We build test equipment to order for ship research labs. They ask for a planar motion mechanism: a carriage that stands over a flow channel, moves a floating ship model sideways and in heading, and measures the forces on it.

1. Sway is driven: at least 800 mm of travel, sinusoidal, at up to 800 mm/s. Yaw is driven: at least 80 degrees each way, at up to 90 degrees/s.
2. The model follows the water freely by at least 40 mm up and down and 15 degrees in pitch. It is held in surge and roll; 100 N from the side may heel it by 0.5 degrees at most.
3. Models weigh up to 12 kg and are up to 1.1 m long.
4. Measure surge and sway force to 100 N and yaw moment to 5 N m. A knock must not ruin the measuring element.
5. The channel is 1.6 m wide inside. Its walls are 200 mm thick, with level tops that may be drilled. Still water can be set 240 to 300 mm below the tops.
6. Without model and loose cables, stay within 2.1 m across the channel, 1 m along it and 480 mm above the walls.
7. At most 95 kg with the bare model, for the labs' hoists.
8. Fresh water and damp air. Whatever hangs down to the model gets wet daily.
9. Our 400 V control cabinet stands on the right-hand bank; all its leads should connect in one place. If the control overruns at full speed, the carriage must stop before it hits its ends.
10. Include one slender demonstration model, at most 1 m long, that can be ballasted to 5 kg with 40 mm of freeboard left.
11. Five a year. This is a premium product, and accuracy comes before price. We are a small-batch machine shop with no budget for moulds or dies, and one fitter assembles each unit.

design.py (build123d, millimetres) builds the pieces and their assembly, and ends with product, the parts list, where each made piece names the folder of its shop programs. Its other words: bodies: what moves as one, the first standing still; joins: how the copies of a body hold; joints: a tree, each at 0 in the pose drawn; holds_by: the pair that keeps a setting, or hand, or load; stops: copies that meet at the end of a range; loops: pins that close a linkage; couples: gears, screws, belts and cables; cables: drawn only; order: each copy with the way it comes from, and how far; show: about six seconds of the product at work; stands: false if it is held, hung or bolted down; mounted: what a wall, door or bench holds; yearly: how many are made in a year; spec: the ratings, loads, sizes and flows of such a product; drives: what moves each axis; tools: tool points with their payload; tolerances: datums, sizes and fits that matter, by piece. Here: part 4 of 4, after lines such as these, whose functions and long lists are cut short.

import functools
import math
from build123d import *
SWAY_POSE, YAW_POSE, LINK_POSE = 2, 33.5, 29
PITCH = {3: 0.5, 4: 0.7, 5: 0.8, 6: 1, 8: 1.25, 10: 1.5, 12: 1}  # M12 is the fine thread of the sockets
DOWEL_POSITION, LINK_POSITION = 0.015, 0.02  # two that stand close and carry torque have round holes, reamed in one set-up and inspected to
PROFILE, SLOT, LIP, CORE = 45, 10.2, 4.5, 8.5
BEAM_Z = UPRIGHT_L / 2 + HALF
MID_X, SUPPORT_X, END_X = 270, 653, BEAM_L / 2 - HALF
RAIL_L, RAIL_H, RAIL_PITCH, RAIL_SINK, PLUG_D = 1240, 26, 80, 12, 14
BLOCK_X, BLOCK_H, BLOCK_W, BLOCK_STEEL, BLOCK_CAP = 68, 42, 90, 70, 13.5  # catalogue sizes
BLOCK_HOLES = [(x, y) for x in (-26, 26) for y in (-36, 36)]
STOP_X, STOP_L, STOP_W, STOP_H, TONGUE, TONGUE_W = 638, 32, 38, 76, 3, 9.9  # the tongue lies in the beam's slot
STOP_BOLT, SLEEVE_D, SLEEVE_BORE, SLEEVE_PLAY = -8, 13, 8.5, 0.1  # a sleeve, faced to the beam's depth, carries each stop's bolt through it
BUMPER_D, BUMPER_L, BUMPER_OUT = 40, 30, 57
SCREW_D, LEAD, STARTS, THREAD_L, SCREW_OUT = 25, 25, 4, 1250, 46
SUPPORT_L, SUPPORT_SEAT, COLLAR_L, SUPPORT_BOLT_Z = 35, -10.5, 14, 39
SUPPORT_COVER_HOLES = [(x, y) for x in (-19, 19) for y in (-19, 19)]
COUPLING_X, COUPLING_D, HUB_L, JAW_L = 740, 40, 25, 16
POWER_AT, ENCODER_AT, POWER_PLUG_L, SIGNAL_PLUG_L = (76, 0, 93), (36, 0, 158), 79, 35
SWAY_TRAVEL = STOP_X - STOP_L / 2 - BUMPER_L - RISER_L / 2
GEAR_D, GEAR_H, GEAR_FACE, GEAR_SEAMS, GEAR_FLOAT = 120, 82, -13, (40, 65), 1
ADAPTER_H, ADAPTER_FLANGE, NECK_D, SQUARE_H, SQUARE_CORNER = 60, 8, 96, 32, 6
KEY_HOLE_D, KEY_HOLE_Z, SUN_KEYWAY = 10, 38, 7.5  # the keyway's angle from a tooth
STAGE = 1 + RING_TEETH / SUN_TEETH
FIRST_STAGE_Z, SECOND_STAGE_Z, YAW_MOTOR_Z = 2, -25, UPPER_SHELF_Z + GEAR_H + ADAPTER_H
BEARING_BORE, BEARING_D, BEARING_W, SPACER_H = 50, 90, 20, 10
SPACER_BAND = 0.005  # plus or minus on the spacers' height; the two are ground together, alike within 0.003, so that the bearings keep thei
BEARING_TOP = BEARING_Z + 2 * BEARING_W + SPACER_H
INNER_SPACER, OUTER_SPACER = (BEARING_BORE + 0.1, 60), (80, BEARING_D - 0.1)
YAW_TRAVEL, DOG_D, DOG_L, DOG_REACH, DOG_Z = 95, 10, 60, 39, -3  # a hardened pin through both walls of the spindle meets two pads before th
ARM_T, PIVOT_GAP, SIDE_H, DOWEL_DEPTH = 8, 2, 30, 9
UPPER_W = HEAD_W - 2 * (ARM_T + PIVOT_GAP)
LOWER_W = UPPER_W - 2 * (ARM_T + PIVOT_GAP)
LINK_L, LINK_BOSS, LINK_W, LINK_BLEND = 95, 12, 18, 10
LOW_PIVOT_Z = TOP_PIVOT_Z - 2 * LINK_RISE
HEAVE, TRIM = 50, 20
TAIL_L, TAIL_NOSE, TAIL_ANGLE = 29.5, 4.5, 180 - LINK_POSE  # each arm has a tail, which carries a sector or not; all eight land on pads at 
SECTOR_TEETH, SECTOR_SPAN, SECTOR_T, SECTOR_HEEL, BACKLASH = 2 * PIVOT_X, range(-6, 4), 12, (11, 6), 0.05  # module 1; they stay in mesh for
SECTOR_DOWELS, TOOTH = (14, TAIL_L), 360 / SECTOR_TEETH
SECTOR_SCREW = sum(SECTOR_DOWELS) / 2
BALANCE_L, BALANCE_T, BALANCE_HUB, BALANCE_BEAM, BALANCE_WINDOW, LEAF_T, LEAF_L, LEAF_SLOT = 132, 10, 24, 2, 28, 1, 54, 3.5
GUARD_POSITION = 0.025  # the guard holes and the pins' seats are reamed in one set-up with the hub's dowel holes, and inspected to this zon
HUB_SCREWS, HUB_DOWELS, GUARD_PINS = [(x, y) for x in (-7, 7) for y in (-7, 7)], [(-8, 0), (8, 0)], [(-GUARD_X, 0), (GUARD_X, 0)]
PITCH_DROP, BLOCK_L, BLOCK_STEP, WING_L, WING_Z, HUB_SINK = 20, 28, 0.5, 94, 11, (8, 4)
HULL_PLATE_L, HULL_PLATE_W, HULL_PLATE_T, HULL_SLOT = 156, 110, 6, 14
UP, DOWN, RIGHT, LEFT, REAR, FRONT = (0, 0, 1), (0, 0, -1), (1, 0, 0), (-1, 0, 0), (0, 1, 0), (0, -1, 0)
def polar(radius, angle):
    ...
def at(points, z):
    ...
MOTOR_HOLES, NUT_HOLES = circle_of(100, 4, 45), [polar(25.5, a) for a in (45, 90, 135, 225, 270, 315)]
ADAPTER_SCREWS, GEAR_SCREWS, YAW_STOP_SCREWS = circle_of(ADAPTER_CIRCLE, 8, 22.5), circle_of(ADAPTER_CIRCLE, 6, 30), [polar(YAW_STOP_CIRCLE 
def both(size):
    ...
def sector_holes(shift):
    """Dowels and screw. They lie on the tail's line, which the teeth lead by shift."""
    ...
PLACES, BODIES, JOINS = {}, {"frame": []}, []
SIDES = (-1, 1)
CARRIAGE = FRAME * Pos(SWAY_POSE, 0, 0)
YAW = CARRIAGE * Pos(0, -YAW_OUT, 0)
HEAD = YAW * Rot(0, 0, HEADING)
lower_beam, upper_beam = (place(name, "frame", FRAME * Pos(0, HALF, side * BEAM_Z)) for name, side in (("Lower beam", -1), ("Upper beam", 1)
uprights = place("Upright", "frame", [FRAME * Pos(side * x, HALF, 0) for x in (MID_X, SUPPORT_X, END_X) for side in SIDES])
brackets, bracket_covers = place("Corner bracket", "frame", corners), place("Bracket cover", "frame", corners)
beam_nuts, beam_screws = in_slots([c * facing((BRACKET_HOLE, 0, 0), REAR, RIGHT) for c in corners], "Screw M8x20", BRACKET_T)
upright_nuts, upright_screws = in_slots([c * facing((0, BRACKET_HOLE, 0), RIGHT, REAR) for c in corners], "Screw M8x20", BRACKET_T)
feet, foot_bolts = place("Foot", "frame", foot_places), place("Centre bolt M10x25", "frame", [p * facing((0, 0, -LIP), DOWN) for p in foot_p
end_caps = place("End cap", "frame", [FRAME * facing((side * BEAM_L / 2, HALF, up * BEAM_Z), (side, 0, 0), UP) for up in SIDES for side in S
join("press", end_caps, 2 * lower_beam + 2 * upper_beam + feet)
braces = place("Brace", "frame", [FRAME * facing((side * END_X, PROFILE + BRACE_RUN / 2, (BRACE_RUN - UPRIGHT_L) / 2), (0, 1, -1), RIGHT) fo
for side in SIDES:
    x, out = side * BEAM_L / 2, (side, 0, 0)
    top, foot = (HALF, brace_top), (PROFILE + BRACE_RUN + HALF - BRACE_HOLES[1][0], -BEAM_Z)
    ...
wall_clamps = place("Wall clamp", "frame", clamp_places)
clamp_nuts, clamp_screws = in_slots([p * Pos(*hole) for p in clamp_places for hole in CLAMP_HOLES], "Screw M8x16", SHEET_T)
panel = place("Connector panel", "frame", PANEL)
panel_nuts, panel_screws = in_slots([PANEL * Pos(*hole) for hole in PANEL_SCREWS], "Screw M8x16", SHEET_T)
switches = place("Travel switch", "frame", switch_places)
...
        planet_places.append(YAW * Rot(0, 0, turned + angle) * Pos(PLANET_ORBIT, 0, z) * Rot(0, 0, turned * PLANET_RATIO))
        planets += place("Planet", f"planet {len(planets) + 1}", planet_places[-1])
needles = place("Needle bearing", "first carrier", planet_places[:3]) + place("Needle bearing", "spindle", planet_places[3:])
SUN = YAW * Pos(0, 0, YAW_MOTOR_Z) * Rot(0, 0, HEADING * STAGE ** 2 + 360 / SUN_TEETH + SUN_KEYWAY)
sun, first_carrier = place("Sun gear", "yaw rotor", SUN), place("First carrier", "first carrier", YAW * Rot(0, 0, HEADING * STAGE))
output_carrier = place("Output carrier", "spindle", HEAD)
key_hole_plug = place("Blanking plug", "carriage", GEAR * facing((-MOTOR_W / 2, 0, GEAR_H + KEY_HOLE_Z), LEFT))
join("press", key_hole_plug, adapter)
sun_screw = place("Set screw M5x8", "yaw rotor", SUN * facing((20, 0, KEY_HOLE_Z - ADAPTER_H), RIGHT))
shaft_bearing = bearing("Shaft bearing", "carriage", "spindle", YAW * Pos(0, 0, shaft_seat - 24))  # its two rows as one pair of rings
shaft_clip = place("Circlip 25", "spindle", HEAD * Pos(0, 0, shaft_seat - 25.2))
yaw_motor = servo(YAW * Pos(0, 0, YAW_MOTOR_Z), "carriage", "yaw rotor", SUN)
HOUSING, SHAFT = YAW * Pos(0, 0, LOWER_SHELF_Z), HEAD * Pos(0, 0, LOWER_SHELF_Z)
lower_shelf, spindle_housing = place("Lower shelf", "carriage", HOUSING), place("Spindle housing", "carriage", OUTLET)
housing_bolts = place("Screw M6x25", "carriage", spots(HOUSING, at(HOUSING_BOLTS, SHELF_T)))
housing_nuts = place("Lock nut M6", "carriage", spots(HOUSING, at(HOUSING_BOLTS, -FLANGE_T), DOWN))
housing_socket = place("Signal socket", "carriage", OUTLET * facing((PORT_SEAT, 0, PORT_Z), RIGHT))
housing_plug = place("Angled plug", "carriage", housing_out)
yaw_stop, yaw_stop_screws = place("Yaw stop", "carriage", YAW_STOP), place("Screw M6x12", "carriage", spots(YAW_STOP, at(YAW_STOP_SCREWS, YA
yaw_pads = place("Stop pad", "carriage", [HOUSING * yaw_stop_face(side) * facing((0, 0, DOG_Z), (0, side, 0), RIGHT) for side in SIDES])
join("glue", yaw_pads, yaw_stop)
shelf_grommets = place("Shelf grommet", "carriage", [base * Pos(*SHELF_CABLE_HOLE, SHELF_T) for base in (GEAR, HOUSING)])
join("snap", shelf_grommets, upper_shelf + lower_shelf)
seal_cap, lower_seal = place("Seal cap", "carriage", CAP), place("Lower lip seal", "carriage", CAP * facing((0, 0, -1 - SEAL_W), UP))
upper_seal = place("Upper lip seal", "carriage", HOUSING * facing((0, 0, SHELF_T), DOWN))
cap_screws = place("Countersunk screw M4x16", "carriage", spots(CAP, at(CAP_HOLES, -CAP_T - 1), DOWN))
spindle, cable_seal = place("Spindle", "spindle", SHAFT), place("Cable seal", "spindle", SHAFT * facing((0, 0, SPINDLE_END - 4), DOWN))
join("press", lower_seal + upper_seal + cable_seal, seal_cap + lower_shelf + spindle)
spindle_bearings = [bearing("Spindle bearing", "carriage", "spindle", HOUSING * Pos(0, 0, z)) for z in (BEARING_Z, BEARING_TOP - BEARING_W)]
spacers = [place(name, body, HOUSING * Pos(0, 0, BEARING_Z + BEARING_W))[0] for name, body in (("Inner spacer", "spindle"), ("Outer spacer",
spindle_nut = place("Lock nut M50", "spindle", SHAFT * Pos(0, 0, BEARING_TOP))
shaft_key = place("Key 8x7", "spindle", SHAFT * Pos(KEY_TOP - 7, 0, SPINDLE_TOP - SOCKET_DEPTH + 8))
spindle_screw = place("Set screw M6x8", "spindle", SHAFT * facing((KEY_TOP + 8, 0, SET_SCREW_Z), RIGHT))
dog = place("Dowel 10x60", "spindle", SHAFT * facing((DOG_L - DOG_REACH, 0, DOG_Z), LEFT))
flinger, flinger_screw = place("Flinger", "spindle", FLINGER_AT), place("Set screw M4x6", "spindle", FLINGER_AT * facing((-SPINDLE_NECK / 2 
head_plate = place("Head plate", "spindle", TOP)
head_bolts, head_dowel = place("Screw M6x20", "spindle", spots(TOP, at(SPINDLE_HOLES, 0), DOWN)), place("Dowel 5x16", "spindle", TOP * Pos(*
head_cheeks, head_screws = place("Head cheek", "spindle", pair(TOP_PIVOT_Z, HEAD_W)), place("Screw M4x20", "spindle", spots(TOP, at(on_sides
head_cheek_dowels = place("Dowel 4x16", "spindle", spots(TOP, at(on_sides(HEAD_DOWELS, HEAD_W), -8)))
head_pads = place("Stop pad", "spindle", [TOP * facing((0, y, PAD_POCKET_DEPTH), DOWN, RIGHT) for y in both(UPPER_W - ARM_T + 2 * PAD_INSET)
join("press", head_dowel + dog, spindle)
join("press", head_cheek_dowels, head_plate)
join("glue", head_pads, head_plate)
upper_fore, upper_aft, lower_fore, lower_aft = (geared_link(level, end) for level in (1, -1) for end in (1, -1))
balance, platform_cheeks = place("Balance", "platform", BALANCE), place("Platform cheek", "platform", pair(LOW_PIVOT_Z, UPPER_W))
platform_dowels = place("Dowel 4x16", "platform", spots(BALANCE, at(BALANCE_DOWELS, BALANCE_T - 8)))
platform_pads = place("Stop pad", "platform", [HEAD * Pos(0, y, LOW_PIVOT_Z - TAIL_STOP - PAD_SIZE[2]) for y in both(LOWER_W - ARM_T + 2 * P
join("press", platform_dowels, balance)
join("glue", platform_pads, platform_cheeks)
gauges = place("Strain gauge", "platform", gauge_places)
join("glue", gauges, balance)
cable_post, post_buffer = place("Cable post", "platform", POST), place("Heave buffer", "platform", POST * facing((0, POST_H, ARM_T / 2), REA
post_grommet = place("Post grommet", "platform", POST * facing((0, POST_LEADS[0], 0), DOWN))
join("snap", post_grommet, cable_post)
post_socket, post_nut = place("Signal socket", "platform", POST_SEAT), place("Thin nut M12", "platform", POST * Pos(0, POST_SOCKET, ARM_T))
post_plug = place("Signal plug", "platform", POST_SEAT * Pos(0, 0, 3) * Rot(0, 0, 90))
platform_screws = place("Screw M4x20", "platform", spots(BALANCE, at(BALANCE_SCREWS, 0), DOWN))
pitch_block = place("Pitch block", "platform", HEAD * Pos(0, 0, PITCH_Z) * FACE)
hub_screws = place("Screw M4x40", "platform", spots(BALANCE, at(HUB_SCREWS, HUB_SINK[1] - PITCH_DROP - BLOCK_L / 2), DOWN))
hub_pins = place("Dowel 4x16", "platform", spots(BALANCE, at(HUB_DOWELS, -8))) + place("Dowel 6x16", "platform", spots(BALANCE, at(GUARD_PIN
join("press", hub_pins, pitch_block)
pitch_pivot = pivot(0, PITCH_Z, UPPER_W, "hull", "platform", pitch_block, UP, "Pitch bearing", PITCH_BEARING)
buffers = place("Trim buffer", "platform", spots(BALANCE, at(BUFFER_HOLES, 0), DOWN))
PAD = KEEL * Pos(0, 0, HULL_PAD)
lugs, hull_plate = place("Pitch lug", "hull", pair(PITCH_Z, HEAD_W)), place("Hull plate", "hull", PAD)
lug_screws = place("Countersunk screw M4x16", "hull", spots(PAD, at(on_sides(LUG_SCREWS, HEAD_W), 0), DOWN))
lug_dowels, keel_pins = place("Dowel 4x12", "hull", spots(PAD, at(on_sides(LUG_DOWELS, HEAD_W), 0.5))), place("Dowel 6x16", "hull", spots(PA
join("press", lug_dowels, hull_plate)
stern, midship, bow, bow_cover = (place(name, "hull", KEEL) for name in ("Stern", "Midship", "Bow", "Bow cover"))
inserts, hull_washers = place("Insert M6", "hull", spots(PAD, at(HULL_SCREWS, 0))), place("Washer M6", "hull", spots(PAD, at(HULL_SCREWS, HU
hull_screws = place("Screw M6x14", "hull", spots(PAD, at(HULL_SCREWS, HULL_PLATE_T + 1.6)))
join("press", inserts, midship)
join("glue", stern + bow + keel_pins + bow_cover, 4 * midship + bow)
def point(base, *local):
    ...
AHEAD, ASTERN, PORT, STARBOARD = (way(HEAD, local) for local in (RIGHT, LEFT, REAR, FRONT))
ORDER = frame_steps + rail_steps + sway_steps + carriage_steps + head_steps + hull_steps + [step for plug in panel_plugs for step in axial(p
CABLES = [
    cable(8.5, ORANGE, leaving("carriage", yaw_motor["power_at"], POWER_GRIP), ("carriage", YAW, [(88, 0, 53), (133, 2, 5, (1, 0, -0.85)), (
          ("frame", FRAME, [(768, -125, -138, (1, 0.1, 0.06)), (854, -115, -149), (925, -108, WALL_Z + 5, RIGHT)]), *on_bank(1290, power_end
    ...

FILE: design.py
# ---------------------------------------------------------------- product
def made(material, finish, *names, **more):
    return {name: {"folder": name.lower().replace(" ", "_"), "material": material, "finish": finish, **more} for name in names}


def bought(what, material, finish, grams, **more):
    return {"bought": what, "material": material, "finish": finish, "grams": grams, **more}


def thread(d, start, end, male=False, pitch=None):
    return {"male": male, "d": d, "pitch": pitch or PITCH[d], "from": list(start), "to": list(end)}


def rings(kind, what, outer_grams, inner_grams):
    return {f"{kind} {which} ring": bought(what, "bearing steel 100Cr6", "steel", grams) for which, grams in (("outer", outer_grams), ("inner", inner_grams))}


def hinge(name, on, moves, base, axis=UP, **more):
    return {"name": name, "type": "hinge", "on": on, "moves": moves, "at": point(base, 0, 0, 0), "axis": list(axis), **more}


def dowel_holes(seat, holes, zone=DOWEL_POSITION, guards=()):
    """The drawing's entry for dowel holes that are held to a close position, from the face that the piece seats on and from the first hole."""
    zones = [(hole, zone) for hole in holes] + [(hole, GUARD_POSITION) for hole in guards]
    return {"general": "ISO 2768-mK", "datums": [seat, holes[0]], "features": [{"at": hole, "size": "H7", "position": band} for hole, band in zones]}


def geared(follows, drive, ratio, follower, driver):
    return {"follows": follows, "drive": drive, "ratio": ratio, "between": [follower, driver], "unit": True}


SERVO = "AC servo motor 90 mm flange, 400 V 750 W 2.1 A, 2.39 N m rated 7.2 peak, 3000 rpm, with multi-turn absolute encoder"
GEAR_SET = "planetary reducer 25:1, servo gearhead size 120 for a 90 mm motor, two stages, 80 N m rated 200 peak, under 3 arcmin, sealed IP65, greased for life"
BALL_SCREW = "rolled ball screw 25 x 25, four starts, with preloaded flanged nut and machined ends"
SUPPORT, COUPLER = "ball screw support housing BK20 with cover", "jaw coupling 40 x 66, bores 17 and 19, 17 N m"
GUIDE, CORNER, POWER_PLUG = "flanged ball guide block size 30 with wipers and grease nipple", "corner bracket 45 x 45 with bare bolt seats and clip-on cover", "M23 power plug, 4 poles, keyed, 630 V 16 A"
STANDARDS = {"Screw M": "ISO4762 M", "Countersunk screw M": "ISO10642 M", "Set screw M": "ISO4026 M", "Centre bolt M": "ISO7380 M", "Dowel ": "ISO2338 ", "Washer M": "ISO7089 M"}
LOCK_NUT_AT = SUPPORT_X + SUPPORT_SEAT + 24 + COLLAR_L

product = {
    "name": "Planar motion mechanism for ship models",
    "yearly": 5,
    "pieces": {
        **made("aluminium 6063-T6", "anodised aluminium", "Upper beam", "Lower beam", "Upright", "Foot", "Brace"),
        **made("aluminium 6061-T6", "anodised aluminium", "Support pad", "Cheek", "Upper shelf", "Lower shelf", "Nut housing", "Amplifier box", "Head plate", "Head cheek",
               "Platform cheek", "Cable post", "Pitch block", "Pitch lug", "Hull plate", "Gear flange", "Yaw stop", "Spindle housing", "Seal cap"),
        **made("aluminium 6061-T6", "grey anodised aluminium", "Carriage plate", "Riser", "Back plate", "Motor plate", "Gusset", "Upper link", "Lower link"),
        **made("aluminium 6061-T6", "anodised aluminium", "Stop block", threads=[thread(8, (-STOP_L / 2, 0, BUMPER_OUT), (0, 0, BUMPER_OUT)), thread(8, (STOP_BOLT, 0, 0), (STOP_BOLT, 0, 19))]),
        **made("aluminium 7075-T6", "anodised aluminium", "Balance"),
        **made("aluminium 5052-H32", "aluminium", "Brace plate", "Connector panel"),
        **made("mild steel S235", "#4a403e paint", "Wall clamp"),
        **made("stainless steel 303", "stainless steel", "Spindle", "Inner spacer", "Outer spacer", "Flinger", "Pivot pin", "Steel sector", "Stop sleeve"),
        **made("structural steel S355", "zinc steel", "Switch flag"),
        **made("phosphor bronze", "bronze", "Bronze sector"),
        **made("FR4", "green plastic", "Amplifier board"),
        **made("PA12", "#e3d014 paint", "Stern", "Midship", "Bow", inside="#dcdde4 plastic"),
        **made("PA12", "#b5dcf0 paint", "Bow cover"),
        **{name: {"bought": name.replace(kind, standard), "finish": "stainless steel"} for name in PLACES for kind, standard in STANDARDS.items() if name.startswith(kind)},
        **{name: {"bought": what, "finish": "stainless steel"} for name, what in (("Lock nut M5", "ISO7040 M5"), ("Lock nut M6", "ISO7040 M6"), ("Lock nut M8", "ISO7040 M8"), ("Thin nut M12", "ISO4035 M12x1"))},
        **{name: {"bought": what} for name, what in (
                                                     ("Bumper stud", "ROD M8x60"), ("Insert M6", "INSERT M6x8"))},
        "Set screw M8x35": bought("cone-point set screw ISO 4027 M8 x 35, hardened", "alloy steel 42CrMo4", "zinc steel", 10, threads=[thread(8, (0, 0, 0), (0, 0, -32), True)]),
        "Dowel 10x60": bought("hardened dowel pin ISO 8734 10 m6 x 60, C1", "stainless steel 420", "stainless steel", 36),
        "Contact washer": bought("toothed earthing washer 8.2 x 22 x 1.6", "spring steel", "zinc steel", 3.5),
        "Corner bracket": bought(CORNER, "aluminium A380", "#8b93a3 paint", 52),
        "Bracket cover": bought(CORNER, "PA6", "black plastic", 7),
        "End cap": bought("end cap for profile 45 x 45", "PA6", "black plastic", 9),
        "Slot nut": bought("toothed earthing slot nut M8 for slot 10", "steel C45", "zinc steel", 14, threads=[thread(8, (0, 0, -1), (0, 0, -LIP - 4.8))]),
        "Rail": bought("profile rail size 30 x 1240, hardened and ground", "hardened shaft steel", "steel", 5540),
        "Rail plug": bought("rail bolt cap 14", "acetal (POM)", "#b3243e plastic", 0.4),
        "Guide block": bought(GUIDE, "bearing steel 100Cr6", "steel", 1040, threads=[thread(10, (*p, BLOCK_H), (*p, 26)) for p in BLOCK_HOLES]),
        "Bumper": bought("rubber bumper 40 x 30 with M8 insert", "rubber NR", "black rubber", 55, threads=[thread(8, (0, 0, 0), (0, 0, 11))]),
        "Ball screw": bought(BALL_SCREW, "hardened shaft steel", "steel", 4600, threads=[thread(20, (0, 0, LOCK_NUT_AT - 2), (0, 0, LOCK_NUT_AT + 14), True, 1)]),
        "Ball nut": bought(BALL_SCREW, "bearing steel 100Cr6", "steel", 480),
        "Support block": bought(SUPPORT, "steel C45", "blackened steel", 860, threads=[thread(4, (*p, SUPPORT_L / 2), (*p, SUPPORT_L / 2 - 11)) for p in SUPPORT_COVER_HOLES]),
        "Support cover": bought(SUPPORT, "steel C45", "blackened steel", 115),
        "Collar": bought("support collar 20 x 27 x 14", "steel C45", "steel", 28),
        "Screw hub": bought(COUPLER, "aluminium 6061-T6", "aluminium", 85, threads=[thread(5, (COUPLING_D / 2, 0, -(JAW_L + HUB_L) / 2), (10.7, 0, -(JAW_L + HUB_L) / 2))]),
        "Motor hub": bought(COUPLER, "aluminium 6061-T6", "aluminium", 80, threads=[thread(5, (COUPLING_D / 2, 0, -(JAW_L + HUB_L) / 2), (12.2, 0, -(JAW_L + HUB_L) / 2))]),
        "Coupling spider": bought(COUPLER, "TPU", "black plastic", 10),
        "Motor case": bought(SERVO, "aluminium A380", "#2f3642 paint", 1250, threads=[thread(23, POWER_AT, Vector(POWER_AT) - (0, 0, 8), True, 1), thread(12, ENCODER_AT, Vector(ENCODER_AT) + (8, 0, 0), True, 1)]),
        "Motor stator": bought(SERVO, "electrical steel M270-35A", "copper", 1750),
        "Motor rotor": bought(SERVO, "steel C45", "steel", 1050),
        "Motor encoder": bought(SERVO, "FR4", "green plastic", 30),
        "Motor bearing": bought(SERVO, "bearing steel 100Cr6", "steel", 105),
        "Gear housing": bought(GEAR_SET, "aluminium 6061-T6", "anodised aluminium", 1520, threads=[thread(5, (*p, GEAR_FACE), (*p, GEAR_FACE + 12)) for p in GEAR_SCREWS]),
        "Motor adapter": bought(GEAR_SET, "aluminium 6061-T6", "anodised aluminium", 895, threads=[thread(6, (*p, ADAPTER_H), (*p, ADAPTER_H - 14)) for p in MOTOR_HOLES]),
        "Gear seal": bought(GEAR_SET, "rubber NBR", "black rubber", 10),
        "Needle bearing": bought(GEAR_SET, "bearing steel 100Cr6", "steel", 8),
        "Ring gear": bought(GEAR_SET, "alloy steel 42CrMo4", "steel", 1460),
        "Sun gear": bought(GEAR_SET, "case-hardening steel 16MnCr5", "steel", 370, threads=[thread(5, (20, 0, KEY_HOLE_Z - ADAPTER_H), (12.2, 0, KEY_HOLE_Z - ADAPTER_H))]),
        "Planet": bought(GEAR_SET, "case-hardening steel 16MnCr5", "steel", 52),
        "First carrier": bought(GEAR_SET, "case-hardening steel 16MnCr5", "steel", 265),
        "Output carrier": bought(GEAR_SET, "alloy steel 42CrMo4", "steel", 650),
        **rings("Floating bearing", "BEARING 6004", 45, 24),
        **rings("Thrust bearing", "angular contact ball bearing 7004, 20 x 42 x 12", 45, 24),
        **rings("Shaft bearing", GEAR_SET, 104, 56),
        **rings("Spindle bearing", "angular contact ball bearing 7210 2RS, 50 x 90 x 20, sealed, for matched pairs with light preload", 300, 170),
        **rings("Pivot bearing", "sealed stainless ball bearing 698 2RS, 8 x 19 x 6", 5, 2.3),
        **rings("Pitch bearing", "sealed stainless ball bearing 608 2RS, 8 x 22 x 7", 8, 4),
        "Lock nut M20": bought("self-locking shaft nut GUK 4, M20 x 1", "steel C45", "blackened steel", 30, threads=[thread(20, (0, 0, 0), (0, 0, 9.6), pitch=1)]),
        "Lock nut M50": bought("self-locking shaft nut GUK 10, M50 x 1.5", "steel C45", "zinc steel", 175, threads=[thread(50, (0, 0, 0), (0, 0, 14), pitch=1.5)]),
        "Gland nut M25": bought("gland lock nut M25 x 1.5", "brass C360", "nickel", 8, threads=[thread(25, (0, 0, 0), (0, 0, 3.5), pitch=1.5)]),
        "Circlip 20": bought("circlip DIN 471 20 x 1.2", "spring steel", "blackened steel", 1.3),
        "Circlip 25": bought(GEAR_SET, "spring steel", "blackened steel", 1.9),
        "Key 5x5": bought("parallel key DIN 6885 B 5 x 5 x 20", "steel C45", "steel", 4),
        "Key 8x7": bought("parallel key DIN 6885 B 8 x 7 x 25", "steel C45", "steel", 11),
        "Wide washer": bought("heavy washer DIN 6340, 8.4 x 23 x 4, tempered", "steel C45", "zinc steel", 11),
        "Shelf grommet": bought("grommet for a 12 mm hole in 10 mm plate, bore 8", "rubber EPDM", "black rubber", 1.2),
        "Post grommet": bought("grommet for a 12 mm hole in 8 mm plate, bore 8", "rubber EPDM", "black rubber", 1),
        "Cable seal": bought("slit cable bung for a 20 mm hole and a 4 mm cable, ribbed", "rubber EPDM", "black rubber", 4.5),
        "Blanking plug": bought("ribbed blanking plug for a 10 mm hole", "rubber NBR", "grey rubber", 1.2),
        "Trim buffer": bought("rubber buffer 15 x 20 with M4 x 10 stud", "rubber CR", "black rubber", 7, threads=[thread(4, (0, 0, 0), (0, 0, -10), True)]),
        "Heave buffer": bought("rubber buffer 8 x 8 with M3 x 6 stud", "rubber CR", "black rubber", 1.5, threads=[thread(3, (0, 0, 0), (0, 0, -6), True)]),
        "Stop pad": bought("polyurethane buffer pad 28 x 8 x 10, 90 Shore A", "TPU", "black rubber", 2.7),
        **{f"Ring lug M{d}": bought(f"crimp ring lug M{d} for 4 mm2", "copper", "tin", 2) for d in (5, 8)},
        "Lower lip seal": bought("rotary lip seal 56 x 72 x 7", "rubber NBR", "black rubber", 16),
        "Upper lip seal": bought("rotary lip seal 48 x 62 x 7", "rubber NBR", "black rubber", 13),
        "Strain gauge": bought("twin-grid strain gauge 1000 ohm, sealed", "PET", "#c8842a plastic", 0.1),

        "Travel switch": bought("inductive travel switch for slot 10, range 8 mm, normally closed, 24 V 0.2 A", "PBT-GF30", "black plastic", 30),
        "Power plug": bought(POWER_PLUG, "zinc", "nickel", 110, threads=[thread(23, (0, 0, 0), (0, 0, 9), pitch=1)]),
        "Plug sleeve": bought(POWER_PLUG, "PA6", "#1f9aa5 plastic", 6),
        **{name: bought(f"M12 {kind} signal plug with screw terminals, 8 poles, keyed and screened, stainless body, 30 V 2 A", "stainless steel 303", "stainless steel", grams, threads=[thread(12, (0, 0, 0), (0, 0, 9))])
           for name, kind, grams in (("Signal plug", "straight", 31), ("Angled plug", "angled", 40))},
        "Socket cap": bought("M12 screw cap for an unused socket", "PA6", "black plastic", 2.3, threads=[thread(12, (0, 0, 0), (0, 0, 9))]),
        "Power feed-through": bought("M23 panel feed-through, 4 poles, keyed, 630 V 16 A", "zinc", "nickel", 70,
                                     threads=[thread(23, (0, 0, 3), (0, 0, 11), True, 1), thread(25, (0, 0, 0), (0, 0, -12), True, 1.5)]),
        "Signal feed-through": bought("M12 panel feed-through, 8 poles, keyed, 30 V 2 A", "zinc", "nickel", 20, threads=[thread(12, (0, 0, 3), (0, 0, 11), True, 1), thread(12, (0, 0, 0), (0, 0, -20), True, 1)]),
        "Signal socket": bought("M12 bulkhead socket, 8 poles, keyed, stainless body, 30 V 2 A", "stainless steel 303", "stainless steel", 18, threads=[thread(12, (0, 0, 3), (0, 0, 11), True, 1), thread(12, (0, 0, 0), (0, 0, -15), True, 1)]),
    },
    "bodies": BODIES,
    "joins": JOINS,
    "joints": [
        {"name": "sway", "type": "slide", "on": "frame", "moves": "carriage", "at": point(CARRIAGE, 0, -RAIL_H / 2, -BEAM_Z), "axis": RIGHT, "range": [-SWAY_TRAVEL - SWAY_POSE, SWAY_TRAVEL - SWAY_POSE]},
        hinge("sway rotor", "frame", "sway rotor", FIXED, RIGHT),
        hinge("yaw", "carriage", "spindle", HOUSING * Pos(0, 0, BEARING_TOP), range=[YAW_POSE - YAW_TRAVEL, YAW_POSE + YAW_TRAVEL]),
        hinge("yaw rotor", "carriage", "yaw rotor", SUN),
        hinge("first carrier", "carriage", "first carrier", YAW * Pos(0, 0, SECOND_STAGE_Z)),
        *[hinge(f"planet {k + 1}", "first carrier" if k < 3 else "spindle", f"planet {k + 1}", base) for k, base in enumerate(planet_places)],
        {"name": "heave", "type": "slide", "on": "spindle", "moves": "platform", "at": point(HEAD, 0, 0, LOW_PIVOT_Z), "axis": UP, "range": [-HEAVE, HEAVE], "holds_by": "load"},
        *[hinge(parts["body"], on, parts["body"], parts["pivots"][0]["at"], PORT) for on, links in (("spindle", (upper_fore, upper_aft)), ("platform", (lower_fore, lower_aft))) for parts in links],
        hinge("pitch", "platform", "hull", pitch_pivot["at"], PORT, range=[-TRIM, TRIM], holds_by="load"),
    ],
    "loops": [{"between": [upper["body"], lower["body"]], "at": point(lower["pivots"][1]["at"], 0, 0, 0), "axis": PORT} for upper, lower in ((upper_fore, lower_fore), (upper_aft, lower_aft))],
    "couples": [
        geared("sway rotor", "sway", -360 / LEAD, ball_screw[0], ball_nut[0]),
        geared("first carrier", "yaw", STAGE, first_carrier[0], output_carrier[0]),
        geared("yaw rotor", "first carrier", STAGE, sun[0], first_carrier[0]),
        *[geared(f"planet {k + 1}", "first carrier" if k < 3 else "yaw", PLANET_RATIO, name, ring_gear[0]) for k, name in enumerate(planets)],
        *[{"follows": aft["body"], "drive": fore["body"], "ratio": -1, "between": aft["sector"] + fore["sector"]} for fore, aft in ((upper_fore, upper_aft), (lower_fore, lower_aft))],
    ],
    "stops": [  # one pair is named of those that meet together: two bumpers, four pads, two buffers
        *[{"joint": "sway", "at": side * SWAY_TRAVEL - SWAY_POSE, "between": [risers[0], bumpers[side + 1]]} for side in SIDES],
        *[{"joint": "yaw", "at": YAW_POSE - side * YAW_TRAVEL, "between": dog + [pad]} for side, pad in zip(SIDES, yaw_pads)],
        {"joint": "heave", "at": -HEAVE, "between": upper_fore["frame"] + head_pads[:1]},
        {"joint": "heave", "at": HEAVE, "between": post_buffer + head_plate},
        *[{"joint": "pitch", "at": side * TRIM, "between": [buffers[1 - side], hull_plate[0]]} for side in SIDES],
    ],
    "drives": [
        {"joint": "sway", "by": sway_motor["parts"][2:0:-1], "rated": 540, "peak": 1600, "speed": 800, "brake": False},
        {"joint": "yaw", "by": yaw_motor["parts"][2:0:-1], "rated": 56, "peak": 165, "speed": 90, "brake": False},
    ],
    # The mechanism's rating, for a full-bodied model of 1.1 m; the slender one that is drawn takes 6 kg at most. In a test the water carries its weight, and the drives only its mass
    "tools": [{"on": hull_plate[0], "at": point(PAD, 0, 0, 0), "payload_kg": 12}],
    "cables": CABLES,
    "order": ORDER,
    "show": [
        {"move": {"sway": -300, "yaw": YAW_POSE}, "seconds": 1},
        {"move": {"sway": 0, "yaw": YAW_POSE + 35, "heave": 25, "pitch": -4}, "seconds": 0.8},
        {"move": {"sway": 300, "yaw": YAW_POSE, "heave": -30, "pitch": 6}, "seconds": 0.8},
        {"move": {"sway": 0, "yaw": YAW_POSE - 35, "heave": 25, "pitch": -4}, "seconds": 0.8},
        {"move": {"sway": -300, "yaw": YAW_POSE, "heave": -30, "pitch": 6}, "seconds": 0.8},
        {"move": {"sway": 0, "yaw": 0, "heave": 0, "pitch": 0}, "seconds": 1},
    ],
    "tolerances": {
        **{name: dowel_holes((*polar(SECTOR_SCREW, -3 * TOOTH), 0), at(sector_holes(shift)[0], SECTOR_T / 2)) for name, shift in (("Steel sector", 0), ("Bronze sector", TOOTH / 2))},
        **{name: dowel_holes((LINK_L / 2, 0, width / 2), [(*polar(radius, TAIL_ANGLE), z) for z in both(width - ARM_T)[::-1] for radius in SECTOR_DOWELS], LINK_POSITION)
           for name, width in (("Upper link", UPPER_W), ("Lower link", LOWER_W))},
        "Balance": dowel_holes((0, 0, 0), at(HUB_DOWELS, BALANCE_T / 2), guards=at(GUARD_PINS, BALANCE_T / 2)),
        "Pitch block": dowel_holes((0, PITCH_DROP, 0), [(x, PITCH_DROP - DOWEL_DEPTH / 2, z) for x, z in HUB_DOWELS],
                                   guards=[(x, PITCH_DROP - DOWEL_DEPTH / 2, z) for x, z in GUARD_PINS]),
        **{name: {"general": "ISO 2768-mK", "datums": [(sum(sizes) / 4, 0, 0)], "features": [{"at": (sum(sizes) / 4, 0, SPACER_H), "place": SPACER_BAND}]}
           for name, sizes in (("Inner spacer", INNER_SPACER), ("Outer spacer", OUTER_SPACER))},
    },
    "stands": False,
    "mounted": wall_clamps,
    "spec": {"grams": 72000 + 2000, "volts": 400, "watts": 1500,
             "loads": [{"on": hull_plate[0], "newtons": 100, "way": direction, "at": point(PAD, 0, 0, HULL_PLATE_T)} for direction in (ASTERN, PORT)]},  # the balance's range in surge and sway
}
